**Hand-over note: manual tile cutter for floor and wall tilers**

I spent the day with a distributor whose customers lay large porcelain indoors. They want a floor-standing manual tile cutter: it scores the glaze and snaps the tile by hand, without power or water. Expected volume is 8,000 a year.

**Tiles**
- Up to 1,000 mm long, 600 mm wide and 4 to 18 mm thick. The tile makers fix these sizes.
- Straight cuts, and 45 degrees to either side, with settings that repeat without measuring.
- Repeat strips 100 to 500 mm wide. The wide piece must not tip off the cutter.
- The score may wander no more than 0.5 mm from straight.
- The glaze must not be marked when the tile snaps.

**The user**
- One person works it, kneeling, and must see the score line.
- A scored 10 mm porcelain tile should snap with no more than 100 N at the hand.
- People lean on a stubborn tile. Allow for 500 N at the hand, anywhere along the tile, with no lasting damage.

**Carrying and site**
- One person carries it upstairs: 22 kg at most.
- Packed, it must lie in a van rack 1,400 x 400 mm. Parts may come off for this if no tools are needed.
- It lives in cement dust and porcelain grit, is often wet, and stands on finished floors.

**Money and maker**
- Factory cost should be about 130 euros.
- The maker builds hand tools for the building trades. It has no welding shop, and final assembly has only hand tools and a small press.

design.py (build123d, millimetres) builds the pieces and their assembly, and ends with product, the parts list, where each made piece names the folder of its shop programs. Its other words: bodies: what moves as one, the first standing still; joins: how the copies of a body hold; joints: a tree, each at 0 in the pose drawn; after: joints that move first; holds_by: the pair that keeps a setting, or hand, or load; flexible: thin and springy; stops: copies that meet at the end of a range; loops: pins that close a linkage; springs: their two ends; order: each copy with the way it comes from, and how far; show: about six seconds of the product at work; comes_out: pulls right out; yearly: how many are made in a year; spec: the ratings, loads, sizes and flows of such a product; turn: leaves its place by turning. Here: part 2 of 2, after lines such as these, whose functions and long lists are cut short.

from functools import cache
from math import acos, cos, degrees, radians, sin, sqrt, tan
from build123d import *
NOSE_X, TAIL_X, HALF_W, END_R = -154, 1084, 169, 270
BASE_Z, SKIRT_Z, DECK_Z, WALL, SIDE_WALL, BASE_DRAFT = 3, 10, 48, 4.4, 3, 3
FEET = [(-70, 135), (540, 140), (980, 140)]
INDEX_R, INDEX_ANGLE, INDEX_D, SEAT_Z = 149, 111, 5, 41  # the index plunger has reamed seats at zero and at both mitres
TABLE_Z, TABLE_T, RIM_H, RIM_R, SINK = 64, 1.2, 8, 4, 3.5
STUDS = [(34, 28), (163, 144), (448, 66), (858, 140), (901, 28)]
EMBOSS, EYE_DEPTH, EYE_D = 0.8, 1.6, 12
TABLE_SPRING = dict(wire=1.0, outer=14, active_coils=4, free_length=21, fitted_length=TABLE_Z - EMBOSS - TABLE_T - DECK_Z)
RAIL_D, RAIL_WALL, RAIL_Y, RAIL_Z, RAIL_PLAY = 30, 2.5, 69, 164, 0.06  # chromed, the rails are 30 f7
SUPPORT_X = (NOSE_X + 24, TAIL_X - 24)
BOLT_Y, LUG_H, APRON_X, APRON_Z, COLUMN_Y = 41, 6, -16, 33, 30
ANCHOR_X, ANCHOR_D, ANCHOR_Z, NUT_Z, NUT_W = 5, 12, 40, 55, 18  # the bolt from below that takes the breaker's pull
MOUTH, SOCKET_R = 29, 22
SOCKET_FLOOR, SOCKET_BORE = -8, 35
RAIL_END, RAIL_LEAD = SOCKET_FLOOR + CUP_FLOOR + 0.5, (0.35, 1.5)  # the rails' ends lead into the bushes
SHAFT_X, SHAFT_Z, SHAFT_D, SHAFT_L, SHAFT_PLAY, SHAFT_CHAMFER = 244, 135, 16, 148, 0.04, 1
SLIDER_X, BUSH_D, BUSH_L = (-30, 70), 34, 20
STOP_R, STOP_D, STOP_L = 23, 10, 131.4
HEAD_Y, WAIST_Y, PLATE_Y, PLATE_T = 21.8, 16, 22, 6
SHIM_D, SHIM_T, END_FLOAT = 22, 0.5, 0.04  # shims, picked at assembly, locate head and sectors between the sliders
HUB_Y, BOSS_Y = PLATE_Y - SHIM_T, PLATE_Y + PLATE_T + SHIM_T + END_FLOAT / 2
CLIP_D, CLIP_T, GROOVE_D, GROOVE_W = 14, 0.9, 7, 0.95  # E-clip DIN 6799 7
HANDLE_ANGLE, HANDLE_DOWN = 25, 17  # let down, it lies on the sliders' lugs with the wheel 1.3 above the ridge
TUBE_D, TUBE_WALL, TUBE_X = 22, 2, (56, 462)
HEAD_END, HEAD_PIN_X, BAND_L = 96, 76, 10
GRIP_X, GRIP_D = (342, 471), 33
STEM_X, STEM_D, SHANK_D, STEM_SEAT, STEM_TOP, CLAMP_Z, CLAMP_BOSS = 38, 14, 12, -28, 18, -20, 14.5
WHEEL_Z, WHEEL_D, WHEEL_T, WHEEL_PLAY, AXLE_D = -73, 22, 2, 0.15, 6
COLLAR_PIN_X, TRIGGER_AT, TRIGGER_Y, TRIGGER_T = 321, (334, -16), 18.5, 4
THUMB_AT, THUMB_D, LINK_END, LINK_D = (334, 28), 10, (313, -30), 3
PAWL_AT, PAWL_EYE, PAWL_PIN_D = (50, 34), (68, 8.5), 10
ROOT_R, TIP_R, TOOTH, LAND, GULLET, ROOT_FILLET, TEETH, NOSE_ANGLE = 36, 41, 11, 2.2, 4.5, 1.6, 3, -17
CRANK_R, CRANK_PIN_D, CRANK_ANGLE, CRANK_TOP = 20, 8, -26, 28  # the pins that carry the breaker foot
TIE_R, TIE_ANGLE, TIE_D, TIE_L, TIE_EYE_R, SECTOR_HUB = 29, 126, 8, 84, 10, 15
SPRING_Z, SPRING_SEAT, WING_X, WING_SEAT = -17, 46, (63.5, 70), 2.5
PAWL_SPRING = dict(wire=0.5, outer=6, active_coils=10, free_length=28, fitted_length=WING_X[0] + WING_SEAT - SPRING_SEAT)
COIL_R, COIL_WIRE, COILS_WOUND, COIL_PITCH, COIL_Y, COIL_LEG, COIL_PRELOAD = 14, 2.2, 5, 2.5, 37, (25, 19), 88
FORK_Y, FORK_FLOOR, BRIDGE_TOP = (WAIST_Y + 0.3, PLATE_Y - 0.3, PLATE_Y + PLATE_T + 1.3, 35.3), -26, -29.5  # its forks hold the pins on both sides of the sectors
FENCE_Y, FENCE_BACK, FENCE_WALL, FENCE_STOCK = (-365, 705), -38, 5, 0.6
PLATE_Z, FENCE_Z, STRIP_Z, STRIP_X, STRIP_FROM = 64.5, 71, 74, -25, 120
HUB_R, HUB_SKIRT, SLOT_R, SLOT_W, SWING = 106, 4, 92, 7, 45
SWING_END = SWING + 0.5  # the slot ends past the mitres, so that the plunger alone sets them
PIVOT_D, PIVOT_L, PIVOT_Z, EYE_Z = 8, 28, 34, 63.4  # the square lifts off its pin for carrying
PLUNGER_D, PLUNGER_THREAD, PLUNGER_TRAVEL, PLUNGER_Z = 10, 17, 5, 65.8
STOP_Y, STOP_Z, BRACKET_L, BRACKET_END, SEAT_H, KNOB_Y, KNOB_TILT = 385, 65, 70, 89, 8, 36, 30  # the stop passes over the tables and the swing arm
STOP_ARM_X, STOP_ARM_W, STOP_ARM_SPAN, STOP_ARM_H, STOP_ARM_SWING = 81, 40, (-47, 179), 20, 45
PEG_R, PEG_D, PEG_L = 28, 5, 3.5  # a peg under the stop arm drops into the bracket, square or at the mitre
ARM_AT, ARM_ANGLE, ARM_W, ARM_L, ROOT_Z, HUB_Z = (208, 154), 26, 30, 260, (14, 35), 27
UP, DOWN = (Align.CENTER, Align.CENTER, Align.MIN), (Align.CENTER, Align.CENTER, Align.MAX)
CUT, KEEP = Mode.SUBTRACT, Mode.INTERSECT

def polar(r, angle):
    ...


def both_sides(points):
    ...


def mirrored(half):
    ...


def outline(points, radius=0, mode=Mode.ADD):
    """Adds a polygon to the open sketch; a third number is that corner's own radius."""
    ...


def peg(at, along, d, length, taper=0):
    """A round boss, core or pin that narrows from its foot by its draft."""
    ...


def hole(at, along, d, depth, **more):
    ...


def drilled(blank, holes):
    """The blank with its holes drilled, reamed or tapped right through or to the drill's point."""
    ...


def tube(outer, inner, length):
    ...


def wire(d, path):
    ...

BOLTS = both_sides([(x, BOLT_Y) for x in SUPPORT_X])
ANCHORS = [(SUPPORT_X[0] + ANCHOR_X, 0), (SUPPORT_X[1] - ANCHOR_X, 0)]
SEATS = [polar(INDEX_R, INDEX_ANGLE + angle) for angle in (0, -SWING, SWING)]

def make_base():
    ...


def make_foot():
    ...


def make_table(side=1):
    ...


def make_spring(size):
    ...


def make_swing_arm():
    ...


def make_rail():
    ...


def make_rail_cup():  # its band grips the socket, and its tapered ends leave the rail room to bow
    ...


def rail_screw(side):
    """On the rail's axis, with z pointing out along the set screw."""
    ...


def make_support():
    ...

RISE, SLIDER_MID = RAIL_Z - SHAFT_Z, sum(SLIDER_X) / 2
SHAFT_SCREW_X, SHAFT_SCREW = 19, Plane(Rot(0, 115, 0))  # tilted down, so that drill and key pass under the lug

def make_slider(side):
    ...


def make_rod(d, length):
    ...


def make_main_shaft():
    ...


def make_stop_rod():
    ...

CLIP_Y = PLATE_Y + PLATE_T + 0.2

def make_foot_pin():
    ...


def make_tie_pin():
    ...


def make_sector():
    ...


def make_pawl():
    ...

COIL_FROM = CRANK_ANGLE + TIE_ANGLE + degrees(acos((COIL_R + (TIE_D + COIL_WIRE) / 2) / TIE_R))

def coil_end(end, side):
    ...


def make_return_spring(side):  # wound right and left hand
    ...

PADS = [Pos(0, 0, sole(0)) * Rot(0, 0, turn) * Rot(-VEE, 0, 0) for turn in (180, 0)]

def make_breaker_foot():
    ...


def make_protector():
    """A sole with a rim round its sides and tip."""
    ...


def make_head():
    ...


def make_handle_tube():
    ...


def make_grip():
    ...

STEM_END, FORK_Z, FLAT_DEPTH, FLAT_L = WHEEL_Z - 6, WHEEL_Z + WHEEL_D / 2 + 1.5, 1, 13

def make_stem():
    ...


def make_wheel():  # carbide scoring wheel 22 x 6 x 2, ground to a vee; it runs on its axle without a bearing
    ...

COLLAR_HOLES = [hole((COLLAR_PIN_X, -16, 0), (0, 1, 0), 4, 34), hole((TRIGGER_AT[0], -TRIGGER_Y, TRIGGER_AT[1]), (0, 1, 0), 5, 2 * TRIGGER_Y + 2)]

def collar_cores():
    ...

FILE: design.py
@cache
def collar_moulding():
    """Parted across the tube at the trigger's pivot."""
    x, z = TRIGGER_AT
    with BuildPart() as collar:
        with BuildSketch(Plane.YZ.offset(x)):
            Circle(15.2)
            with PolarLocations(15.5, 4, 45, 90, endpoint=True):
                RectangleRounded(6, 3.6, 1.2)
        extrude(amount=-20, taper=1)
        add(peg((x, 0, 0), (1, 0, 0), 30.4, 6, 1))
        add(peg((x, 0.3 - TRIGGER_Y, z), (0, 1, 0), 10.4, 2 * TRIGGER_Y - 0.6))
        add([peg((x, 0, 0), (way, 0, 0), TUBE_D + 0.2, 21, -0.9) for way in (-1, 1)] + collar_cores(), mode=CUT)
    return collar.part


def make_collar():
    return drilled(collar_moulding(), COLLAR_HOLES)


BRIDGE_Z, BLADE_T = -35, 4
BLADE = [(321, BRIDGE_Z), (350, BRIDGE_Z), (362, -38), (378, -49), (388, -50)]

def trigger_pins(side):
    """What the side cores form: the pivot hole, the thumb bar's screw hole and the link's eye."""
    with BuildPart() as pins:
        with BuildSketch(Plane.XZ.offset(side * (TRIGGER_Y - 0.5))):
            for p, d in ((TRIGGER_AT, 5.4), (THUMB_AT, 4.4), (LINK_END, LINK_D + 0.25)):
                with Locations(p):
                    Circle(d / 2)
        extrude(amount=side * (TRIGGER_T + 2))
    return pins.part


@cache
def make_trigger():
    x, z = THUMB_AT
    outer, nose = TRIGGER_Y + TRIGGER_T, LINK_END[0] - 7
    with BuildPart() as trigger:
        with BuildSketch(Plane.XZ):
            outline([(nose, BRIDGE_Z), BLADE[1], (349, -20, 10), (x + 9, 5, 30), (x + 7, z + 7, 6.5), (x - 7, z + 7, 6.5), (x - 8, -21, 5), (nose + 0.5, -24, 4)])
        extrude(amount=outer + 1, both=True)
        with BuildSketch(Plane.YZ):  # cheeks
            outline([(TRIGGER_Y, BRIDGE_Z - 1), (outer + 0.3, BRIDGE_Z - 1), (outer - 0.4, z + 8), (TRIGGER_Y + 0.7, z + 8)])
            mirror(about=Plane.YZ)
        extrude(amount=GRIP_X[1], mode=KEEP)
        with BuildSketch(Plane.XZ):
            outline(BLADE + [(u + 0.2, v + BLADE_T) for u, v in reversed(BLADE)])
        blade = extrude(amount=outer, both=True, mode=Mode.PRIVATE)
        with BuildSketch(Plane.XY.offset(-51)):  # bridge and finger blade
            outline([(320, -outer), (349, -outer), (360, -9, 8), (387, -8, 6), (387, 8, 6), (360, 9, 8), (349, outer), (320, outer)])
        add(blade & extrude(amount=22, taper=1, mode=Mode.PRIVATE))
        for at_x, length, top in ((324, 4, -15.1), (350, 8, -21)):  # toe and heel that stop on the collar and the grip
            with BuildSketch(Plane.XY.offset(BRIDGE_Z + 1)), Locations((at_x, 0)):
                Rectangle(length, 3.6)
            extrude(amount=top - BRIDGE_Z - 1, taper=1)
        add([trigger_pins(1), trigger_pins(-1)], mode=CUT)
    return trigger.part


THUMB_L = 2 * TRIGGER_Y + 1.2
THUMB_HOLES = [hole((0, 0, s * THUMB_L / 2), (0, 0, -s), 3.3, 12, tap=4, tap_depth=9) for s in (-1, 1)]


def make_thumb_bar():
    return drilled(make_rod(THUMB_D, THUMB_L), THUMB_HOLES)


LINK_R = 4.5
LINK = [(PAWL_EYE[0], PLATE_Y - 3.5, PAWL_EYE[1]), (PAWL_EYE[0], 33, PAWL_EYE[1]), (PAWL_EYE[0] + 14, 33, PAWL_EYE[1]), (112, 14, 0), (278, 14, 0),
        (297, 28, LINK_END[1]), (LINK_END[0], 28, LINK_END[1]), (LINK_END[0], TRIGGER_Y - 3.5, LINK_END[1])]


def link_points(side):
    return [(x, side * y, z) for x, y, z in LINK]


def make_link(side):
    """One for each pawl; it hooks into pawl and trigger from the side."""
    with BuildLine() as path:
        FilletPolyline(link_points(side), radius=LINK_R)
    return wire(LINK_D, path.wire())


# ---------------------------------------------------------------- Square and side stop

INDEX_AT = SEATS[0]
FLANK = (FENCE_Z - STRIP_Z) / tan(radians(-KNOB_TILT))  # the strip's front slope, square to the stop's screw
WALL_FROM = HUB_R * sqrt(2) + FENCE_BACK  # where the hub's tangents meet the fence's back
SQUARE_HOLES = [hole((0, 0, EYE_Z), (0, 0, -1), PIVOT_D - 0.2, EYE_Z - DECK_Z + 3, ream=PIVOT_D + 0.04), hole((*INDEX_AT, PLUNGER_Z), (0, 0, -1), PLUNGER_D - 1, PLUNGER_THREAD + 3, tap=PLUNGER_D, pitch=1)]


def hub_outline(r, mode=Mode.ADD):
    with BuildSketch() as hub:
        with BuildLine():
            arc = CenterArc((0, 0), r, 135, 90)
            Polyline(arc @ 1, (0, -r * sqrt(2)), (0, r * sqrt(2)), arc @ 0)
        make_face()
    add(hub.sketch, mode=mode)


@cache
def square_casting():
    """Parted at the underside of its plate; the fence's face carries stock."""
    y0, y1 = FENCE_Y
    with BuildPart() as square:
        with BuildSketch(Plane.XY.offset(PLATE_Z)):
            hub_outline(HUB_R)
            outline([(FENCE_BACK, y0 + 44), (STRIP_X, y0 + 14), (-11, y0), (FENCE_STOCK, y0), (FENCE_STOCK, y1), (-20, y1), (FENCE_BACK, y1 - 16)])
        extrude(amount=STRIP_Z - PLATE_Z, taper=2)
        with BuildSketch(Plane.XY.offset(FENCE_Z)):  # all but the raised strips
            Rectangle(3 * HUB_R, 2 * STRIP_FROM)
        extrude(amount=5, mode=CUT)
        with BuildSketch(Plane.XZ):
            outline([(STRIP_X, STRIP_Z), (STRIP_X + FLANK, FENCE_Z), (1, FENCE_Z), (1, STRIP_Z)])
        extrude(amount=y1 + 1, both=True, mode=CUT)
        with BuildSketch(Plane.XY.offset(PLATE_Z)):  # back walls
            for a, b in ((y0 + 44, -WALL_FROM), (WALL_FROM, y1 - 16)):
                with Locations((FENCE_BACK + FENCE_WALL / 2, (a + b) / 2)):
                    Rectangle(FENCE_WALL, b - a)
        extrude(amount=DECK_Z + 0.5 - PLATE_Z, taper=2)
        with BuildSketch(Plane.XY.offset(PLATE_Z)):  # the hub's skirt runs into them
            hub_outline(HUB_R - 0.2)
            hub_outline(HUB_R - HUB_SKIRT, CUT)
            with Locations((FENCE_BACK + FENCE_WALL - 1, 0)):
                Rectangle(HUB_R, 4 * HUB_R, align=(Align.MIN, Align.CENTER), mode=CUT)
        extrude(amount=-12, taper=2.5)
        with BuildSketch(Plane.XY.offset(PLATE_Z)) as lug:  # lug for the index plunger
            with Locations(INDEX_AT):
                Circle(PLUNGER_D / 2 + 4)
                Rectangle(FENCE_BACK + 3 - INDEX_AT[0], 5, align=(Align.MIN, Align.CENTER))
        extrude(amount=PLUNGER_Z - PLATE_Z, taper=2)
        extrude(lug.sketch, amount=PLUNGER_Z - PLUNGER_THREAD - PLATE_Z, taper=2)
        add(peg((*INDEX_AT, PLUNGER_Z - PLUNGER_THREAD), (0, 0, 1), PLUNGER_D - 1.6, PLUNGER_THREAD - 3, 2.5), mode=CUT)
        add(peg((0, 0, PLATE_Z), (0, 0, -1), 26, PLATE_Z - DECK_Z, 4))  # pivot eye
        with BuildSketch(Plane.XY.offset(PLATE_Z)):
            SlotArc(CenterArc((0, 0), SLOT_R, 180.3 - SWING_END, 2 * SWING_END - 0.6, mode=Mode.PRIVATE), SLOT_W)
            with Locations((-64, 0)):
                Circle(4)
        extrude(amount=FENCE_Z - PLATE_Z, taper=-4, mode=CUT)
        with BuildSketch(Plane.XY.offset(FENCE_Z)):  # grooves and the sunk pointer
            outline([(-33, 82), (-33, 50), (-9, 14), (-6, 16), (-29.5, 51), (-29.5, 82)])
            mirror(about=Plane.XZ)
            outline([(-47, 0), (-27, -17), (-27, 17)], 1.5)
        extrude(amount=-1.2, mode=CUT)
        add(pivot_notch(), mode=CUT)
        add(peg((0, 0, DECK_Z), (0, 0, 1), PIVOT_D - 0.6, EYE_Z - DECK_Z, 2.5), mode=CUT)
    return square.part


def pivot_notch():
    """Room for the wheel, and the step that keeps the eye under the tile."""
    with BuildPart() as notch:
        add(peg((0, 0, EYE_Z), (0, 0, 1), 15.5, STRIP_Z - EYE_Z, -4))
        with Locations((FENCE_STOCK, 0, EYE_Z)):
            Box(15, 30, PLATE_Z - EYE_Z, align=(Align.MIN, Align.CENTER, Align.MIN))
    return notch.part


def make_square():
    with BuildPart() as square:
        add(square_casting())
        with Locations((0, FENCE_Y[0], EYE_Z + 0.2)):  # the milled face
            Box(5, FENCE_Y[1] - FENCE_Y[0], STRIP_Z - EYE_Z, align=Align.MIN, mode=CUT)
    return drilled(square.part, SQUARE_HOLES)


# The bracket's origin lies on the stop's face; nothing stands on the tile's side of it.
STOP_SCREW = Pos(STRIP_X + FLANK / 2, KNOB_Y, (STRIP_Z + FENCE_Z) / 2) * Rot(0, KNOB_TILT, 0)  # its tip, on the fence
STOP_PIVOT = Pos(STOP_ARM_X, STOP_ARM_W / 2 - 0.3, STOP_Z)
PEG_AT = polar(PEG_R, 180 - STOP_ARM_SWING / 2)
BRACKET_HOLES = [hole(tuple((STOP_SCREW * Pos(0, 0, 13)).position), tuple(-Plane(STOP_SCREW).z_dir), 4.2, 15, tap=5), hole(tuple((STOP_PIVOT * Pos(0, 0, SEAT_H)).position), (0, 0, -1), 5, SEAT_H + 3, tap=6)]
BRACKET_HOLES += [hole(tuple((STOP_PIVOT * Rot(0, 0, a) * Pos(*PEG_AT, SEAT_H)).position), (0, 0, -1), PEG_D, SEAT_H + 2) for a in (0, STOP_ARM_SWING)]


def bracket_section():
    """An extrusion that wraps the fence; its back lip passes over the hub, and its plate over the table."""
    back, top, under, seat = FENCE_BACK - 0.1, STRIP_Z + 0.3, PLATE_Z, STOP_Z + SEAT_H
    hump = [(p.X, p.Z) for p in ((STOP_SCREW * Pos(a, 0, 11)).position for a in (8, -7))]
    with BuildSketch() as section:
        outline([(back - 3.5, FENCE_Z + 0.4), (back, FENCE_Z + 0.4, 0.4), (back, top, 0.4), (STRIP_X + 0.5, top), (STRIP_X + FLANK + 1, FENCE_Z + 0.4), (0.4, FENCE_Z + 0.4, 0.4), (0.4, under, 0.4), (-31, under), (-31, under - 5), (4, under - 5),
                 (4, STOP_Z), (BRACKET_END, STOP_Z), (BRACKET_END, seat), (36, seat, 2), (32, STOP_Z + 4.5, 2), (5.5, STOP_Z + 4.5, 1.5), (5.5, FENCE_Z + 5.2, 3), (hump[0][0] + 2, FENCE_Z + 5.2), *hump,
                 (STRIP_X - 3, top + 3.5), (back - 3.5, top + 3.5, 2)], 0.8)
    return section.sketch


def make_stop_bracket():
    with BuildPart() as bracket:
        with BuildSketch(Plane.XZ):
            add(bracket_section())
        extrude(amount=BRACKET_L, dir=(0, 1, 0))
    return drilled(bracket.part, BRACKET_HOLES)


def under_stop_arm(depth):
    """The step that takes the bracket's plate; beyond it the arm reaches down to thin tiles"""
    with BuildPart() as step:
        with BuildSketch(Plane.XZ):
            outline([(-100, -depth), (60, -depth), (60, 0), (54, SEAT_H), (-100, SEAT_H)])
        extrude(amount=2 * STOP_ARM_W, both=True)
    return step.part


def stop_arm_shape(wall):
    (x0, x1), half = STOP_ARM_SPAN, STOP_ARM_W / 2 - wall
    roof = 1.2 * wall
    with BuildPart() as shape:
        with BuildSketch():
            outline([(x0 + wall, -8), (x0 + 12 + wall, -half), (x1 - wall, -half, 4), (x1 - wall, 2, 12), (x1 - 30, half, 20), (x0 + 12 + wall, half), (x0 + wall, 8)], 5)
        extrude(amount=STOP_ARM_H, taper=1)
        with BuildSketch(Plane.XZ):
            outline([(x0 + roof - 0.5, 0), (x1, 0), (x1, 11 - roof), (140, 15 - roof, 80), (80, 15 - roof, 80), (22, STOP_ARM_H - roof, 30), (x0 + roof, STOP_ARM_H - roof, 9 - roof)])
        extrude(amount=STOP_ARM_W, both=True, mode=KEEP)
    return shape.part


@cache
def make_stop_arm():
    with BuildPart() as room:
        add(stop_arm_shape(3))
        add(peg((0, 0, STOP_ARM_H), (0, 0, -1), 14, STOP_ARM_H, 1), mode=CUT)
        with BuildSketch(Plane.XZ):
            with Locations([(x, 0) for x in (PEG_AT[0], 18, 64, 105, 150)]):
                outline(mirrored([(1.1, STOP_ARM_H), (0.7, 0)]))
        extrude(amount=STOP_ARM_W, both=True, mode=CUT)
    with BuildPart() as arm:
        add(stop_arm_shape(0))
        add(room.part, mode=CUT)
        add([under_stop_arm(1), peg((0, 0, SEAT_H), (0, 0, 1), 6.1, STOP_ARM_H, -0.5)], mode=CUT)
        with BuildSketch(Plane.XY.offset(5)):  # sunk truss pattern and finger grooves
            for x, way in ((58, 1), (76, -1), (124, 1), (142, -1)):
                outline([(x - 13, 12 * way), (x + 13, 12 * way), (x, -11 * way)], 1.5)
            with Locations((-30, 0)), GridLocations(0, 8, 1, 3):
                SlotOverall(15, 4)
        add(extrude(amount=STOP_ARM_H, taper=-1, mode=Mode.PRIVATE) - stop_arm_shape(1), mode=CUT)
        add([peg((*PEG_AT, SEAT_H), (0, 0, -1), PEG_D, PEG_L, 3), peg((*PEG_AT, SEAT_H), (0, 0, 1), PEG_D, STOP_ARM_H - SEAT_H - 2, -1)])
    return arm.part


# ---------------------------------------------------------------- Bought parts

def make_screw(d, length, head_d=0, head_h=0, key=0, button=False):
    """Cap, button or set screw, or a headed pin; the shank points to -z."""
    with BuildPart() as screw:
        Cylinder(d / 2, length, align=DOWN)
        chamfer(screw.edges().sort_by(Axis.Z)[0], 0.5)
        if head_d:
            with BuildSketch(Plane.XZ):
                r = head_d / 2
                outline([(0, 0), (r, 0), (r, 0.2 * head_h), (0.7 * r, 0.8 * head_h, r / 2), (0.4 * r, head_h), (0, head_h)] if button else [(0, 0), (r, 0), (r, head_h, 0.6), (0, head_h)])
            revolve()
        if key:
            with BuildSketch(Plane.XY.offset(head_h)):
                RegularPolygon(key / 2, 6, major_radius=False)
            extrude(amount=-0.35 * d, mode=CUT)
    return screw.part


def make_stud():  # self-clinching stud M5 x 30 for thin sheet; its ribbed neck bites in, and its head lies in the dimple
    with BuildPart() as stud:
        Cylinder(3.25, 0.4, align=UP)
        Cylinder(2.54, TABLE_T, align=DOWN)
        add(make_screw(5, 30))
    return stud.part


def make_dowel(d, length):
    with BuildPart() as dowel:
        Cylinder(d / 2, length, align=UP)
        chamfer(dowel.edges().filter_by(GeomType.CIRCLE), d / 10)
    return dowel.part


def make_lock_nut(d, flats, hexagon, height):
    with BuildPart() as nut:
        with BuildSketch():
            RegularPolygon(flats / 2, 6, major_radius=False)
        extrude(amount=hexagon)
        Cylinder(0.46 * flats, height, align=UP)
        Hole(d / 2)
    return nut.part


def make_square_nut():  # DIN 557 M12; the support's ribs keep it from turning
    with BuildPart() as nut:
        Box(NUT_W, NUT_W, 10, align=UP)
        Hole(ANCHOR_D / 2)
    return nut.part


def make_clip():  # E-clip DIN 6799 7
    with BuildPart() as clip:
        with BuildSketch():
            Circle(CLIP_D / 2)
            Circle(GROOVE_D / 2, mode=CUT)
            outline([(0, -2.9), (3, -2.9), (8, -4.5), (8, 4.5), (3, 2.9), (0, 2.9)], mode=CUT)
        extrude(amount=CLIP_T)
    return clip.part

def make_pawl_pin():  # round-headed clevis pin 10 x 60 with a groove
    with BuildPart() as pin:
        add(make_screw(PAWL_PIN_D, 60, 15, 3, button=True))
        add(Pos(0, 0, -2 * CLIP_Y - GROOVE_W) * tube(PAWL_PIN_D + 1, GROOVE_D, GROOVE_W), mode=CUT)
    return pin.part


def make_plunger_body():  # index plunger M10 x 1; its spring and rest notch are inside
    with BuildPart() as body:
        add(make_screw(PLUNGER_D, PLUNGER_THREAD))
        with BuildSketch():
            RegularPolygon(6.5, 6, major_radius=False, rotation=30)
        extrude(amount=6)
        Hole(INDEX_D / 2 + 0.03)
    return body.part


def make_plunger():
    with BuildPart() as plunger:
        with BuildSketch(Plane.XZ):
            r, tip = INDEX_D / 2 - 0.015, -PLUNGER_THREAD - PLUNGER_TRAVEL
            outline([(0, tip), (r - 0.4, tip), (r, tip + 0.4), (r, 6), (4, 6), (4, 14, 2), (7, 16, 1), (7, 20, 2), (0, 20)])
        revolve()
    return plunger.part


def make_knob(d, height, hub_d, hub_h, lobes, flute, thread, stud):
    with BuildPart() as knob:
        with BuildSketch(Plane.XY.offset(hub_h)) as star:
            Circle(d / 2)
            with PolarLocations(0.68 * d, lobes):
                Circle(flute, mode=CUT)
            fillet(star.vertices(), 0.07 * d)
        extrude(amount=height - hub_h)
        fillet(knob.edges().group_by(Axis.Z)[-1], 0.06 * d)
        Cylinder(hub_d / 2, hub_h, align=UP)
        add(make_screw(thread, stud))
    return knob.part


def make_lock_screw():  # wing screw DIN 316 M6 x 20
    with BuildPart() as screw:
        with BuildSketch(Plane.XZ):
            outline(mirrored([(4, 1.5), (16.5, 7, 5), (16.5, 17, 4.5), (7, 17, 4), (3, 7)]))
        extrude(amount=1.6, both=True)
        add([peg((0, 0, 0), (0, 0, 1), 13, 8, 7), make_screw(6, 20)])
    return screw.part


# ---------------------------------------------------------------- Places

CARRIAGE = Pos(SHAFT_X, 0, SHAFT_Z)
HANDLE = CARRIAGE * Rot(0, -HANDLE_ANGLE, 0)
SECTORS = CARRIAGE * Rot(0, -CRANK_ANGLE, 0)
BREAKER = Pos((SECTORS * Pos(CRANK_R, 0, 0)).position)
SUPPORTS = [Pos(SUPPORT_X[0], 0, 0), Pos(SUPPORT_X[1], 0, 0) * Rot(0, 0, 180)]
ARMS = [Pos(ARM_AT[0], s * ARM_AT[1], 0) * Rot(0, 0, s * ARM_ANGLE) for s in (-1, 1)]
BRACKET = Pos(0, STOP_Y, 0)
ACROSS, ALONG, FLIP = Rot(90, 0, 0), Rot(0, 90, 0), Rot(180, 0, 0)
COILS = [CARRIAGE * Pos(0, s * COIL_Y, 0) * ACROSS * Rot(0, 0, COIL_FROM) for s in (-1, 1)]
TIE = CARRIAGE * Pos((Rot(0, -CRANK_ANGLE - TIE_ANGLE, 0) * Pos(TIE_R, 0, 0)).position)
CLIPS = [(place, side) for place in (TIE, BREAKER) for side in (-1, 1)] + [(HANDLE * Pos(PAWL_AT[0], 0, PAWL_AT[1]), 1)]
PLATES = (-PLATE_Y, PLATE_Y + PLATE_T)
SPRING_Y = PLATE_Y + PLATE_T / 2 + 0.2


def xz(p, y=0):
    return Pos(p[0], y, p[1])


if __name__ == "__main__":
    foot, table_spring, support, rail, arm = make_foot(), make_spring(TABLE_SPRING), make_support(), make_rail(), make_swing_arm()
    sector, pawl, pawl_spring, protector = make_sector(), make_pawl(), make_spring(PAWL_SPRING), make_protector()
    rail_cup, shim, clip = make_rail_cup(), tube(SHIM_D, SHAFT_D, SHIM_T), make_clip()
    stud, stud_nut, bush, spring_pin = make_stud(), make_lock_nut(5, 8, 4.7, 6.2), tube(BUSH_D + 0.08, RAIL_D, BUSH_L), tube(4, 2.4, 30)
    arm_bolt, arm_washer, wave_washer, arm_nut = make_screw(8, 35, 14, 4.4, 5, True), tube(16, 8.4, 1.6), tube(16, 8.4, 0.5), make_lock_nut(8, 13, 6.8, 9.2)
    support_bolt, rail_set_screw, shaft_screw = make_screw(8, 25, 14, 4.4, 5, True), make_screw(8, 6, key=4), make_screw(5, 10, key=2.5)
    foot_pin, thumb_screw = make_foot_pin(), make_screw(4, 10, 7.6, 2.2, 2.5, True)
    anchor_bolt, anchor_washer, anchor_nut = make_screw(ANCHOR_D, 30, 18, 12, 10), tube(24, 13, 2.5), make_square_nut()
    trigger_pin, link_clip = make_screw(5, 16, 8.8, 3, button=True), tube(9.7, LINK_D - 0.09, 1.3)
    assembly = Compound(children=[
        Location() * make_base(),  # Base-1
        *[Pos(*p, 0) * foot for p in both_sides(FEET)],  # Rubber foot
        Location() * make_table(-1),  # Near table-1
        Location() * make_table(1),  # Far table-1
        *[Pos(*p, DECK_Z) * table_spring for p in both_sides(STUDS)],  # Table spring
        *[Pos(*p, TABLE_Z - EMBOSS) * stud for p in both_sides(STUDS)],  # Table stud
        *[Pos(*p, DECK_Z - WALL) * FLIP * stud_nut for p in both_sides(STUDS)],  # Table nut
        *[place * arm for place in ARMS],  # Swing arm
        *[place * Pos(0, 0, DECK_Z) * arm_bolt for place in ARMS],  # Arm bolt
        *[place * Pos(0, 0, HUB_Z) * FLIP * arm_washer for place in ARMS],  # Arm washer
        *[place * Pos(0, 0, HUB_Z - 1.6) * FLIP * wave_washer for place in ARMS],  # Wave washer
        *[place * Pos(0, 0, HUB_Z - 2.1) * FLIP * arm_nut for place in ARMS],  # Arm nut
        Location() * make_square(),  # Square-1
        Pos(0, 0, PIVOT_Z) * make_dowel(PIVOT_D, PIVOT_L),  # Pivot pin-1
        Pos(-SLOT_R, 0, FENCE_Z) * tube(12, 6.4, 1.6),  # Lock washer-1
        Pos(-SLOT_R, 0, FENCE_Z + 1.6) * Rot(0, 0, 55) * make_lock_screw(),  # Lock screw-1
        Pos(*INDEX_AT, PLUNGER_Z) * make_plunger_body(),  # Index pin body-1
        Pos(*INDEX_AT, PLUNGER_Z) * make_plunger(),  # Index pin-1
        BRACKET * make_stop_bracket(),  # Stop bracket-1
        BRACKET * STOP_SCREW * Pos(0, 0, 20) * make_knob(25, 14, 11, 7, 4, 7.7, 5, 20),  # Bracket knob-1
        BRACKET * STOP_PIVOT * make_stop_arm(),  # Stop arm-1
        BRACKET * STOP_PIVOT * Pos(0, 0, STOP_ARM_H) * make_knob(40, 19, 22, 7, 6, 9.5, 6, 20),  # Stop arm knob-1
        *[place * support for place in SUPPORTS],  # Rail support
        *[Pos(*p, DECK_Z + LUG_H + 0.2) * support_bolt for p in BOLTS],  # Support bolt
        *[Pos(*p, ANCHOR_Z - 2.5) * FLIP * anchor_bolt for p in ANCHORS],  # Anchor bolt
        *[Pos(*p, ANCHOR_Z) * FLIP * anchor_washer for p in ANCHORS],  # Anchor washer
        *[Pos(*p, NUT_Z) * anchor_nut for p in ANCHORS],  # Anchor nut
        *[Pos(SUPPORT_X[0] + RAIL_END, s * RAIL_Y, RAIL_Z) * ALONG * rail for s in (-1, 1)],  # Rail
        *[place * Pos(0, s * RAIL_Y, RAIL_Z) * ALONG * rail_cup for place in SUPPORTS for s in (-1, 1)],  # Rail cup
        *[place * rail_screw(s) * Pos(0, 0, SOCKET_BORE / 2 - 0.3 + 6) * rail_set_screw for place in SUPPORTS for s in (-1, 1)],  # Rail screw
        CARRIAGE * Pos(0, -RAIL_Y, 0) * make_slider(-1),  # Near slider-1
        CARRIAGE * Pos(0, RAIL_Y, 0) * make_slider(1),  # Far slider-1
        *[CARRIAGE * Pos(x, s * RAIL_Y, RISE) * ALONG * bush for s in (-1, 1) for x in (SLIDER_X[0], SLIDER_X[1] - BUSH_L)],  # Bush
        CARRIAGE * ACROSS * make_main_shaft(),  # Main shaft-1
        *[CARRIAGE * Pos(0, s * RAIL_Y, 0) * SHAFT_SCREW.location * Pos(0, 0, (SHAFT_D - SHAFT_PLAY) / 2 + 10) * shaft_screw for s in (-1, 1)],  # Shaft screw
        *[CARRIAGE * Pos(0, s * y, 0) * Rot(-s * 90, 0, 0) * shim for y in (HUB_Y, PLATE_Y + PLATE_T) for s in (-1, 1)],  # Shim
        CARRIAGE * Pos(-STOP_R, 0, 0) * ACROSS * make_stop_rod(),  # Stop rod-1
        *[SECTORS * Pos(0, y, 0) * ACROSS * sector for y in PLATES],  # Sector
        TIE * Pos(0, TIE_L / 2, 0) * ACROSS * make_tie_pin(),  # Tie pin-1
        *[BREAKER * Pos(0, s * FORK_Y[0], 0) * Rot(-s * 90, 0, 0) * foot_pin for s in (-1, 1)],  # Foot pin
        *[place * Pos(0, s * CLIP_Y, 0) * Rot(-s * 90, 0, s * 90) * clip for place, s in CLIPS],  # Pin clip
        COILS[0] * make_return_spring(-1),  # Near return spring-1
        COILS[1] * make_return_spring(1),  # Far return spring-1
        BREAKER * make_breaker_foot(),  # Breaker foot-1
        *[BREAKER * place * protector for place in PADS],  # Protector
        HANDLE * make_head(),  # Handle head-1
        HANDLE * make_handle_tube(),  # Handle tube-1
        HANDLE * make_grip(),  # Grip-1
        HANDLE * make_collar(),  # Collar-1
        *[HANDLE * place * spring_pin for place in (Pos(HEAD_PIN_X, 0, -15), Pos(COLLAR_PIN_X, 15, 0) * ACROSS)],  # Tube pin
        HANDLE * Pos(STEM_X, 0, 0) * make_stem(),  # Scoring stem-1
        HANDLE * Pos(STEM_X - SHANK_D / 2 + FLAT_DEPTH - 12, 0, CLAMP_Z) * Rot(0, -90, 0) * make_screw(5, 12, 8.5, 5, 4),  # Stem screw-1
        HANDLE * Pos(STEM_X, 0, WHEEL_Z) * ACROSS * make_wheel(),  # Scoring wheel-1
        HANDLE * Pos(STEM_X, STEM_D / 2, WHEEL_Z) * ACROSS * make_dowel(AXLE_D, STEM_D),  # Wheel axle-1
        *[HANDLE * Pos(0, y, 0) * ACROSS * pawl for y in PLATES],  # Pawl
        HANDLE * xz(PAWL_AT, -CLIP_Y) * ACROSS * make_pawl_pin(),  # Pawl pin-1
        *[HANDLE * Pos(SPRING_SEAT, s * SPRING_Y, SPRING_Z) * ALONG * pawl_spring for s in (-1, 1)],  # Pawl spring
        HANDLE * make_link(-1),  # Near link-1
        HANDLE * make_link(1),  # Far link-1
        *[HANDLE * xz(p, s * (y - 0.2)) * Rot(s * 90, 0, 0) * link_clip for p, y in ((PAWL_EYE, PLATE_Y), (LINK_END, TRIGGER_Y)) for s in (-1, 1)],  # Link clip
        HANDLE * make_trigger(),  # Trigger-1
        *[HANDLE * xz(TRIGGER_AT, s * (TRIGGER_Y + TRIGGER_T + 0.5)) * Rot(-s * 90, 0, 0) * trigger_pin for s in (-1, 1)],  # Trigger pin
        HANDLE * xz(THUMB_AT) * ACROSS * make_thumb_bar(),  # Thumb bar-1
        *[HANDLE * xz(THUMB_AT, s * (TRIGGER_Y + TRIGGER_T - 0.3)) * Rot(-s * 90, 0, 0) * thumb_screw for s in (-1, 1)],  # Thumb bar screw
    ])


def made(folder, material, finish, **more):
    return dict(folder=folder, material=material, finish=finish, **more)


def thread(d, pitch, start, end):
    return [{"male": True, "d": d, "pitch": pitch, "from": [0, 0, start], "to": [0, 0, end]}]


def at(place, x=0, y=0, z=0):
    return list((place * Pos(x, y, z)).position)


def copies(name, count):
    return [f"{name}-{k + 1}" for k in range(count)]


def put(names, way, travel):
    return {"put": [names] if isinstance(names, str) else names, "from": list(way), "travel": travel}


def pair(name, travel):
    """The near copy from the near side, then the far one."""
    return [put(f"{name}-1", NEAR, travel), put(f"{name}-2", FAR, travel)]


def hinge(name, on, moves, place, axis, span, **more):
    return {"name": name, "type": "hinge", "on": on, "moves": moves, "at": place, "axis": axis, **({"range": span} if span else {}), **more}


def clamp_screw(name, on, place, pitch, turn, **more):
    return {"name": name, "type": "screw", "on": on, "moves": name, "at": at(place), "axis": list(Plane(place).z_dir), "pitch": pitch, "range": [0, turn], **more}


def dowel(d, length):
    return {"bought": f"hardened dowel pin {d} m6 x {length}, steel, ISO 8734", "material": "hardened steel, 60 HRC", "finish": "ground steel"}


RED, BLACK, ZINC, DIE_CAST, NYLON, ALLOY = "#e01e1e", "#26272a", "zinc steel", "aluminium A380", "PA6-GF30", "alloy steel 42CrMo4"
PLUNGER = "sprung index plunger with a steel knob and a rest position, M10 x 1 body, 5 mm pin"
NEAR, FAR, ABOVE, BELOW = [0, -1, 0], [0, 1, 0], [0, 0, 1], [0, 0, -1]
OUT, TOP = Plane(HANDLE).x_dir, Plane(HANDLE).z_dir
FOOT_SWING, TRIGGER_PULL, PAWL_LIFT, EASED, NARROWEST, PEG_LIFT = [-55, 56], 13, 13.2, 180, 88, PEG_L + 0.5
RAISED, LAST_TOOTH = CRANK_TOP - CRANK_ANGLE, (TEETH - 1) * TOOTH + 1.8  # just past the last tooth the head meets the tie pin
LEVER_RANGE = [HANDLE_DOWN - HANDLE_ANGLE, RAISED + LAST_TOOTH]
RATCHET_RANGE = [-LAST_TOOTH, RAISED - LEVER_RANGE[0]]
SIDES = (("near", -1), ("far", 1))
SLIDE = [SUPPORT_X[0] + MOUTH - SLIDER_X[0] - SHAFT_X, SUPPORT_X[1] - MOUTH - SLIDER_X[1] - SHAFT_X]
STUD_COUNT = len(STUDS)
BREAKING_FORCE, GRIP_R = 11800, 405  # the breaker's peak, next to a support; at mid-span the rails bow, and a stroke gives 2 to 4 kN

product = {
    "name": "Manual tile cutter",
    "yearly": 8000,
    "pieces": {
        "Base": made("base", DIE_CAST, RED + " paint"),
        "Rubber foot": made("rubber_foot", "rubber EPDM", "black rubber"),
        "Near table": made("near_table", "galvanised steel DX51D", ZINC),
        "Far table": made("far_table", "galvanised steel DX51D", ZINC),
        "Table spring": made("table_spring", "stainless steel 304", "stainless steel"),
        "Swing arm": made("swing_arm", NYLON, BLACK + " plastic"),
        "Square": made("square", DIE_CAST, "aluminium"),
        "Stop bracket": made("stop_bracket", "aluminium 6063-T6", "aluminium"),
        "Stop arm": made("stop_arm", NYLON, BLACK + " plastic"),
        "Rail support": made("rail_support", DIE_CAST, BLACK + " paint"),
        "Rail": made("rail", ALLOY, "chrome"),
        "Rail cup": made("rail_cup", "TPU", BLACK + " plastic"),
        "Near slider": made("near_slider", DIE_CAST, RED + " paint"),
        "Far slider": made("far_slider", DIE_CAST, RED + " paint"),
        "Main shaft": made("main_shaft", ALLOY, "blackened steel"),
        "Stop rod": made("stop_rod", ALLOY, "blackened steel"),
        "Sector": made("sector", ALLOY, "blackened steel"),
        "Foot pin": made("foot_pin", ALLOY, "blackened steel"),
        "Tie pin": made("tie_pin", ALLOY, "blackened steel"),
        "Near return spring": made("near_return_spring", "spring steel", ZINC),
        "Far return spring": made("far_return_spring", "spring steel", ZINC),
        "Breaker foot": made("breaker_foot", DIE_CAST, "aluminium"),
        "Protector": made("protector", "TPU", BLACK + " plastic"),
        "Handle head": made("handle_head", DIE_CAST, "aluminium"),
        "Handle tube": made("handle_tube", ALLOY, BLACK + " paint"),
        "Grip": made("grip", "rubber EPDM", "black rubber"),
        "Collar": made("collar", NYLON, RED + " plastic"),
        "Scoring stem": made("scoring_stem", ALLOY, ZINC),
        "Pawl": made("pawl", ALLOY, "blackened steel"),
        "Pawl spring": made("pawl_spring", "stainless steel 304", "stainless steel"),
        "Near link": made("near_link", "stainless spring steel 301", "stainless steel"),
        "Far link": made("far_link", "stainless spring steel 301", "stainless steel"),
        "Trigger": made("trigger", NYLON, BLACK + " plastic"),
        "Thumb bar": made("thumb_bar", "aluminium 6061-T6", "aluminium"),
        "Table stud": {"bought": "self-clinching thin-sheet stud M5 x 30", "material": ZINC, "finish": ZINC, "threads": thread(5, 0.8, -2, -30)},
        "Table nut": {"bought": "ISO7040 M5"},
        "Arm bolt": {"bought": "ISO7380 M8x35"},
        "Arm washer": {"bought": "ISO7089 M8"},
        "Wave washer": {"bought": "DIN137 M8"},
        "Arm nut": {"bought": "ISO7040 M8"},
        "Pivot pin": dowel(PIVOT_D, PIVOT_L),
        "Lock washer": {"bought": "ISO7089 M6"},
        "Lock screw": {"bought": "wing screw M6 x 20, DIN 316, zinc steel", "material": "malleable iron and steel 4.6", "finish": ZINC, "grams": 15, "threads": thread(6, 1, 0, -20)},
        "Index pin body": {"bought": PLUNGER, "material": ZINC, "finish": ZINC, "grams": 10, "threads": thread(PLUNGER_D, 1, -1, -PLUNGER_THREAD)},
        "Index pin": {"bought": PLUNGER, "material": "hardened stainless steel", "finish": "stainless steel", "grams": 13},
        "Bracket knob": {"bought": "four-lobe knob 25, M5 x 20 steel stud", "material": "PA6 on a steel stud", "finish": RED + " plastic", "grams": 9, "threads": thread(5, 0.8, 0, -20)},
        "Stop arm knob": {"bought": "lobed knob 40, M6 x 20 steel stud", "material": "PA6 on a steel stud", "finish": RED + " plastic", "grams": 24, "threads": thread(6, 1, 0, -20)},
        "Support bolt": {"bought": "ISO7380 M8x25"},
        "Anchor bolt": {"bought": "ISO4762 M12x30"},
        "Anchor washer": {"bought": "ISO7089 M12"},
        "Anchor nut": {"bought": "square nut DIN 557 M12", "material": "mild steel", "finish": "blackened steel", "threads": [{**thread(ANCHOR_D, 1.75, 0, 10)[0], "male": False}]},
        "Rail screw": {"bought": "ISO4026 M8x6", "finish": "blackened steel"},
        "Bush": {"bought": "wrapped composite bush 30 x 34 x 20", "material": "mild steel strip with sintered bronze and PTFE lining", "finish": "dark grey paint", "grams": 30},  # sold oversize
        "Shaft screw": {"bought": "ISO4026 M5x10"},
        "Shim": {"bought": "shim ring 16 x 22 x 0.5, steel, DIN 988", "material": "spring steel", "finish": "steel", "grams": 0.7},
        "Pin clip": {"bought": "DIN6799 7", "flexible": True},
        "Tube pin": {"bought": "slotted spring pin ISO 8752 4 x 30, heavy duty", "material": "spring steel", "finish": "blackened steel", "grams": 1.8},
        "Stem screw": {"bought": "ISO4762 M5x12"},
        "Scoring wheel": {"bought": "tungsten carbide scoring wheel 22 x 6 x 2", "material": "tungsten carbide", "finish": "steel", "grams": 9},
        "Wheel axle": dowel(AXLE_D, STEM_D),
        "Pawl pin": {"bought": "round-headed clevis pin 10 x 60 with a groove for an E-clip, hardened", "material": "hardened steel, 45 HRC", "finish": ZINC, "grams": 40},
        "Link clip": {"bought": "push-on toothed retaining washer for a 3 mm shaft", "material": "spring steel", "finish": "blackened steel", "grams": 0.2},
        "Trigger pin": {"bought": "grooved pin 5 x 16, round head, steel, ISO 8746", "material": "mild steel", "finish": ZINC, "grams": 3.3},
        "Thumb bar screw": {"bought": "ISO7380 M4x10", "finish": "blackened steel"},
    },

    "bodies": {
        "frame": ["Base-1"],
        "near table": ["Near table-1", *copies("Table stud", STUD_COUNT * 2)[::2], *copies("Table nut", STUD_COUNT * 2)[::2]],
        "far table": ["Far table-1", *copies("Table stud", STUD_COUNT * 2)[1::2], *copies("Table nut", STUD_COUNT * 2)[1::2]],
        "near arm": ["Swing arm-1"],
        "far arm": ["Swing arm-2"],
        "square": ["Square-1", "Index pin body-1"],
        "lock": ["Lock screw-1"],
        "index pin": ["Index pin-1"],
        "side stop": ["Stop bracket-1"],
        "bracket knob": ["Bracket knob-1"],
        "stop arm": ["Stop arm-1"],
        "stop arm knob": ["Stop arm knob-1"],
        "carriage": ["Near slider-1", "Far slider-1", *copies("Bush", 4), "Main shaft-1", *copies("Shaft screw", 2), *copies("Shim", 4), "Stop rod-1"],
        "handle": ["Handle head-1", "Handle tube-1", "Grip-1", "Collar-1", *copies("Tube pin", 2), "Scoring stem-1", "Stem screw-1", "Wheel axle-1", *copies("Trigger pin", 2), "Pawl pin-1", "Pin clip-5"],
        "wheel": ["Scoring wheel-1"],
        "sectors": [*copies("Sector", 2), "Tie pin-1", *copies("Foot pin", 2), *copies("Pin clip", 4)],
        "foot": ["Breaker foot-1", *copies("Protector", 2)],
        "near pawl": ["Pawl-1"],
        "far pawl": ["Pawl-2"],
        "near link": ["Near link-1", *copies("Link clip", 4)[::2]],
        "far link": ["Far link-1", *copies("Link clip", 4)[1::2]],
        "trigger": ["Trigger-1", "Thumb bar-1", *copies("Thumb bar screw", 2)],
    },
    "joins": [  # set screws and the thumb bar's screws also have thread-locking compound
        *[[name, "Base-1", "press"] for name in (*copies("Rubber foot", 2 * len(FEET)), "Pivot pin-1")],
        *[[name, ("Near table-1", "Far table-1")[k % 2], "press"] for k, name in enumerate(copies("Table stud", 2 * STUD_COUNT))],  # clinched
        *[[name, ("Near slider-1", "Far slider-1")[k // 2], "press"] for k, name in enumerate(copies("Bush", 4))],
        *[[name, host, "press"] for k, name in enumerate(copies("Rail cup", 4)) for host in (f"Rail-{(1, 2, 2, 1)[k]}", f"Rail support-{k // 2 + 1}")],
        *[[a, b, "press"] for k in (1, 2) for a, b in ((f"Protector-{k}", "Breaker foot-1"), (f"Tube pin-{k}", "Handle tube-1"))],
        *[[name, pin, "snap"] for name, pin in zip(copies("Pin clip", 5), ("Tie pin-1", "Tie pin-1", "Foot pin-1", "Foot pin-2", "Pawl pin-1"))],
        ["Tube pin-1", "Handle head-1", "press"], ["Tube pin-2", "Collar-1", "press"], ["Grip-1", "Handle tube-1", "press"],
        ["Wheel axle-1", "Scoring stem-1", "press"],
        *[[name, "Collar-1", "press"] for name in copies("Trigger pin", 2)],  # their ridges bite in
        *[[name, ("Near link-1", "Far link-1")[k % 2], "press"] for k, name in enumerate(copies("Link clip", 4))],  # their teeth bite in
    ],
    "joints": [
        {"name": "stroke", "type": "slide", "on": "frame", "moves": "carriage", "at": at(CARRIAGE), "axis": [1, 0, 0], "range": SLIDE, "after": {"lever": 5, "ratchet": RAISED - 5, "foot": -RAISED}},
        hinge("lever", "carriage", "handle", at(CARRIAGE), NEAR, LEVER_RANGE, after={"ratchet": -LAST_TOOTH, "foot": -15}, holds_by="hand"),
        # the sectors turn on the main shaft too, and their angle counts from the handle, whose pawls drive them down
        hinge("ratchet", "handle", "sectors", at(CARRIAGE), NEAR, RATCHET_RANGE, after={"trigger": TRIGGER_PULL, "lever": LEVER_RANGE[0], "foot": -48}, holds_by=["Pawl-1", "Sector-1"]),
        hinge("foot", "sectors", "foot", at(BREAKER), NEAR, FOOT_SWING, after={"lever": 10, "ratchet": -LAST_TOOTH}),  # it hangs plumb from its pins
        hinge("wheel", "handle", "wheel", at(HANDLE, STEM_X, 0, WHEEL_Z), NEAR, None),
        hinge("trigger", "handle", "trigger", at(HANDLE * xz(TRIGGER_AT)), NEAR, [0, TRIGGER_PULL]),
        *[hinge(f"{name} link", "trigger", f"{name} link", at(HANDLE * xz(LINK_END, s * TRIGGER_Y)), NEAR, [-15.2, 0]) for name, s in SIDES],
        *[hinge(f"{name} pawl", "handle", f"{name} pawl", at(HANDLE * xz(PAWL_AT, s * SPRING_Y)), NEAR, [0, PAWL_LIFT]) for name, s in SIDES],
        *[{"name": f"{name} table", "type": "slide", "on": "frame", "moves": f"{name} table", "at": [STUDS[2][0], s * STUDS[2][1], TABLE_Z], "axis": BELOW, "range": [0, SINK]} for name, s in SIDES],
        *[hinge(name, "frame", name, at(ARMS[k]), (BELOW, ABOVE)[k], [-ARM_ANGLE - 1, 110], holds_by=[f"Arm washer-{k + 1}", f"Swing arm-{k + 1}"]) for k, name in enumerate(("near arm", "far arm"))],
        clamp_screw("lock", "frame", Pos(-SLOT_R, 0, FENCE_Z), 1, 13 * 360, comes_out=True),
        {"name": "index pin", "type": "slide", "on": "square", "moves": "index pin", "at": [*INDEX_AT, PLUNGER_Z], "axis": ABOVE, "range": [0, PLUNGER_TRAVEL]},
        hinge("square", "frame", "square", [0, 0, DECK_Z], ABOVE, [-SWING_END, SWING_END], after={"index pin": PLUNGER_TRAVEL, "lock": EASED}, holds_by=["Lock washer-1", "Square-1"]),
        {"name": "side stop", "type": "slide", "on": "square", "moves": "side stop", "at": at(BRACKET, z=FENCE_Z), "axis": FAR, "range": [NARROWEST - STOP_Y, FENCE_Y[1] - STOP_Y],
         "after": {"bracket knob": EASED}, "comes_out": True, "holds_by": ["Bracket knob-1", "Square-1"]},
        clamp_screw("bracket knob", "side stop", BRACKET * STOP_SCREW, 0.8, 14 * 360, comes_out=True),
        clamp_screw("stop arm knob", "side stop", BRACKET * STOP_PIVOT, 1, 9 * 360, comes_out=True),
        {"name": "stop arm", "type": "turn-slide", "on": "side stop", "moves": "stop arm", "at": at(BRACKET * STOP_PIVOT), "axis": ABOVE, "range": {"slide": [0, PEG_LIFT], "turn": [0, STOP_ARM_SWING]},
         "after": {"stop arm knob": PEG_LIFT * 360, "stop arm.slide": PEG_LIFT}, "holds_by": ["Stop arm knob-1", "Stop arm-1"]},
    ],
    "loops": [{"between": [f"{name} link", f"{name} pawl"], "at": at(HANDLE * xz(PAWL_EYE, s * SPRING_Y)), "axis": NEAR} for name, s in SIDES],
    "stops": [
        *[{"joint": "stroke", "at": SLIDE[k], "between": ["Near slider-1", f"Rail support-{k + 1}"]} for k in (0, 1)],
        {"joint": "lever", "at": LEVER_RANGE[0], "between": ["Handle head-1", "Near slider-1"]},
        {"joint": "lever", "at": LEVER_RANGE[1], "between": ["Sector-1", "Stop rod-1"]},
        {"joint": "ratchet", "at": RATCHET_RANGE[0], "between": ["Tie pin-1", "Handle head-1"]},
        {"joint": "ratchet", "at": RATCHET_RANGE[1], "between": ["Sector-1", "Stop rod-1"]},
        {"joint": "trigger", "at": 0, "between": ["Trigger-1", "Collar-1"]},
        {"joint": "trigger", "at": TRIGGER_PULL, "between": ["Trigger-1", "Grip-1"]},
        {"joint": "side stop", "at": NARROWEST - STOP_Y, "between": ["Stop bracket-1", "Base-1"]},
        *[{"joint": "square", "at": s * SWING_END, "between": ["Square-1", "Lock screw-1"]} for s in (-1, 1)],
    ],
    "springs": [
        *[{"copy": f"Table spring-{k + 1}", "from": ["frame", [*p, DECK_Z]], "to": [("near table", "far table")[k % 2], [*p, DECK_Z + TABLE_SPRING["fitted_length"]]]} for k, p in enumerate(both_sides(STUDS))],
        *[{"copy": f"Pawl spring-{k + 1}", "from": [f"{name} pawl", at(HANDLE, SPRING_SEAT, s * SPRING_Y, SPRING_Z)], "to": ["handle", at(HANDLE, SPRING_SEAT + PAWL_SPRING["fitted_length"], s * SPRING_Y, SPRING_Z)]} for k, (name, s) in enumerate(SIDES)],
        *[{"copy": f"{name.title()} return spring-1", "from": ["sectors", at(place, *coil_end(0, s))], "to": ["carriage", at(place, *coil_end(1, s))]} for (name, s), place in zip(SIDES, COILS)],
    ],
    "order": [
        {"put": ["Base-1"]},
        put(copies("Rubber foot", 2 * len(FEET)), BELOW, 20),
        put(copies("Arm bolt", 2), ABOVE, 40),
        *[put(copies(name, 2), BELOW, 70) for name in ("Swing arm", "Arm washer", "Wave washer", "Arm nut")],
        put(copies("Table spring", 2 * STUD_COUNT), ABOVE, 20),
        *[step for k, name in enumerate(("Near table", "Far table")) for step in (
            {"group": name, "steps": [{"put": [name + "-1"]}, put(copies("Table stud", 2 * STUD_COUNT)[k::2], ABOVE, 35)]}, put("@" + name, ABOVE, 40))],
        put(copies("Table nut", 2 * STUD_COUNT), BELOW, 50),
        put("Pivot pin-1", ABOVE, 20),
        {"group": "stem", "steps": [{"put": ["Scoring stem-1"]}, put("Scoring wheel-1", -TOP, 25), put("Wheel axle-1", NEAR, 20)]},
        *[{"group": f"{name} pawl", "steps": [{"put": [f"Pawl-{k + 1}"]}, put(f"{name.title()} link-1", (0, s, 0), 15), put(f"Link clip-{k + 1}", (0, -s, 0), 10)]} for k, (name, s) in enumerate(SIDES)],
        {"group": "gantry", "steps": [
            {"put": ["Handle head-1"]}, put("Handle tube-1", OUT, 40), put("Tube pin-1", TOP, 40), put("@stem", -TOP, 60), put("Stem screw-1", -OUT, 60),
            put("Collar-1", OUT, 160), put("Tube pin-2", NEAR, 40), put("Grip-1", OUT, 130),
            put("Trigger-1", -TOP, 70), *pair("Trigger pin", 20), put("Thumb bar-1", TOP, 20), *pair("Thumb bar screw", 15),
            put(copies("Pawl spring", 2), -OUT, 10), put("@near pawl", NEAR, 25), put("@far pawl", FAR, 25), put("Pawl pin-1", NEAR, 65), put("Pin clip-5", TOP, 20),
            *[{"put": [f"Link clip-{k + 3}"], "path": [[0, -s * 3.5, 0], list(TOP * -20)]} for k, s in enumerate((-1, 1))],
            put("Main shaft-1", NEAR, 110), *pair("Shim", 60), *pair("Sector", 60), put("Tie pin-1", NEAR, 75), put(copies("Pin clip", 2), ABOVE, 15),
            put("Breaker foot-1", BELOW, 60), put(copies("Protector", 2), BELOW, 10), *pair("Foot pin", 25), put(copies("Pin clip", 4)[2:], ABOVE, 20),
            put("Shim-3", NEAR, 50), put("Shim-4", FAR, 50), put("Stop rod-1", NEAR, 110), put("Near return spring-1", NEAR, 45), put("Far return spring-1", FAR, 45),
            put("Near slider-1", NEAR, 55), put("Far slider-1", FAR, 55), put(copies("Shaft screw", 2), SHAFT_SCREW.z_dir, 20),
            put(copies("Bush", 4)[::2], [-1, 0, 0], 25), put(copies("Bush", 4)[1::2], [1, 0, 0], 25), put(copies("Rail", 2), [1, 0, 0], 460),
            put(copies("Rail cup", 2), [-1, 0, 0], 40), put(copies("Rail cup", 4)[2:], [1, 0, 0], 40),
            put("Rail support-1", [-1, 0, 0], 45), put("Rail support-2", [1, 0, 0], 45), put("Anchor nut-1", [1, 0, 0], 25), put("Anchor nut-2", [-1, 0, 0], 25),
            *[put(f"Rail screw-{2 * j + k + 1}", Plane(place * rail_screw(s)).z_dir, 12) for j, place in enumerate(SUPPORTS) for k, s in enumerate((-1, 1))]]},
        put("@gantry", ABOVE, 120),
        *[{"put": copies("Support bolt", 4)[2 * k:2 * k + 2], "path": [[0, 0, 26], [way * 50, 0, 0]]} for k, way in enumerate((-1, 1))],
        *[put(copies(name, 2), BELOW, 70) for name in ("Anchor washer", "Anchor bolt")],
        {"put": ["Square-1"], "path": [[0, 0, 18], [0, 540, 0]]},  # and so it comes off for carrying
        put(["Index pin body-1", "Index pin-1"], ABOVE, 30), put("Lock washer-1", ABOVE, 10), put("Lock screw-1", ABOVE, 25),
        put("Stop bracket-1", FAR, 330), put("Bracket knob-1", Plane(STOP_SCREW).z_dir, 24),
        *[put(name, ABOVE, 35) for name in ("Stop arm-1", "Stop arm knob-1")],
    ],
    "show": [
        {"move": {"trigger": TRIGGER_PULL, "lever": 0, "ratchet": 0}, "seconds": 0.3},
        {"move": {"ratchet": RAISED, "foot": -RAISED}, "seconds": 0.3},
        {"move": {"trigger": 0, "lever": 5, "ratchet": RAISED - 5, "stroke": 640}, "seconds": 1},
        {"move": {"lever": 0, "ratchet": RAISED}, "seconds": 0.3},
        {"move": {"stroke": -300, "wheel": 1440}, "seconds": 1.6},
        {"move": {"trigger": TRIGGER_PULL, "lever": 30, "ratchet": RAISED - 30, "stroke": -215}, "seconds": 0.5},
        {"move": {"lever": RAISED, "ratchet": 0}, "seconds": 0.4},
        {"move": {"trigger": 0, "lever": RAISED, "ratchet": 0}, "seconds": 0.2},
        {"move": {"lever": 19, "foot": -19}, "seconds": 0.5},
        {"move": {"lever": 8, "foot": -8, "near table": SINK, "far table": SINK}, "seconds": 0.3},
        {"move": {"lever": 0, "foot": 0, "near table": 0, "far table": 0, "stroke": 0}, "seconds": 0.8},
    ],
    "spec": {"size": [TAIL_X - NOSE_X, None, None], "grams": 20100,
             "loads": [{"joint": "lever", "newtons": round(BREAKING_FORCE * CRANK_R / GRIP_R)}, *[{"on": f"Rail-{k + 1}", "newtons": BREAKING_FORCE / 2, "way": ABOVE, "at": [0, s * RAIL_Y, RAIL_Z]} for k, s in enumerate((-1, 1))]]},
}
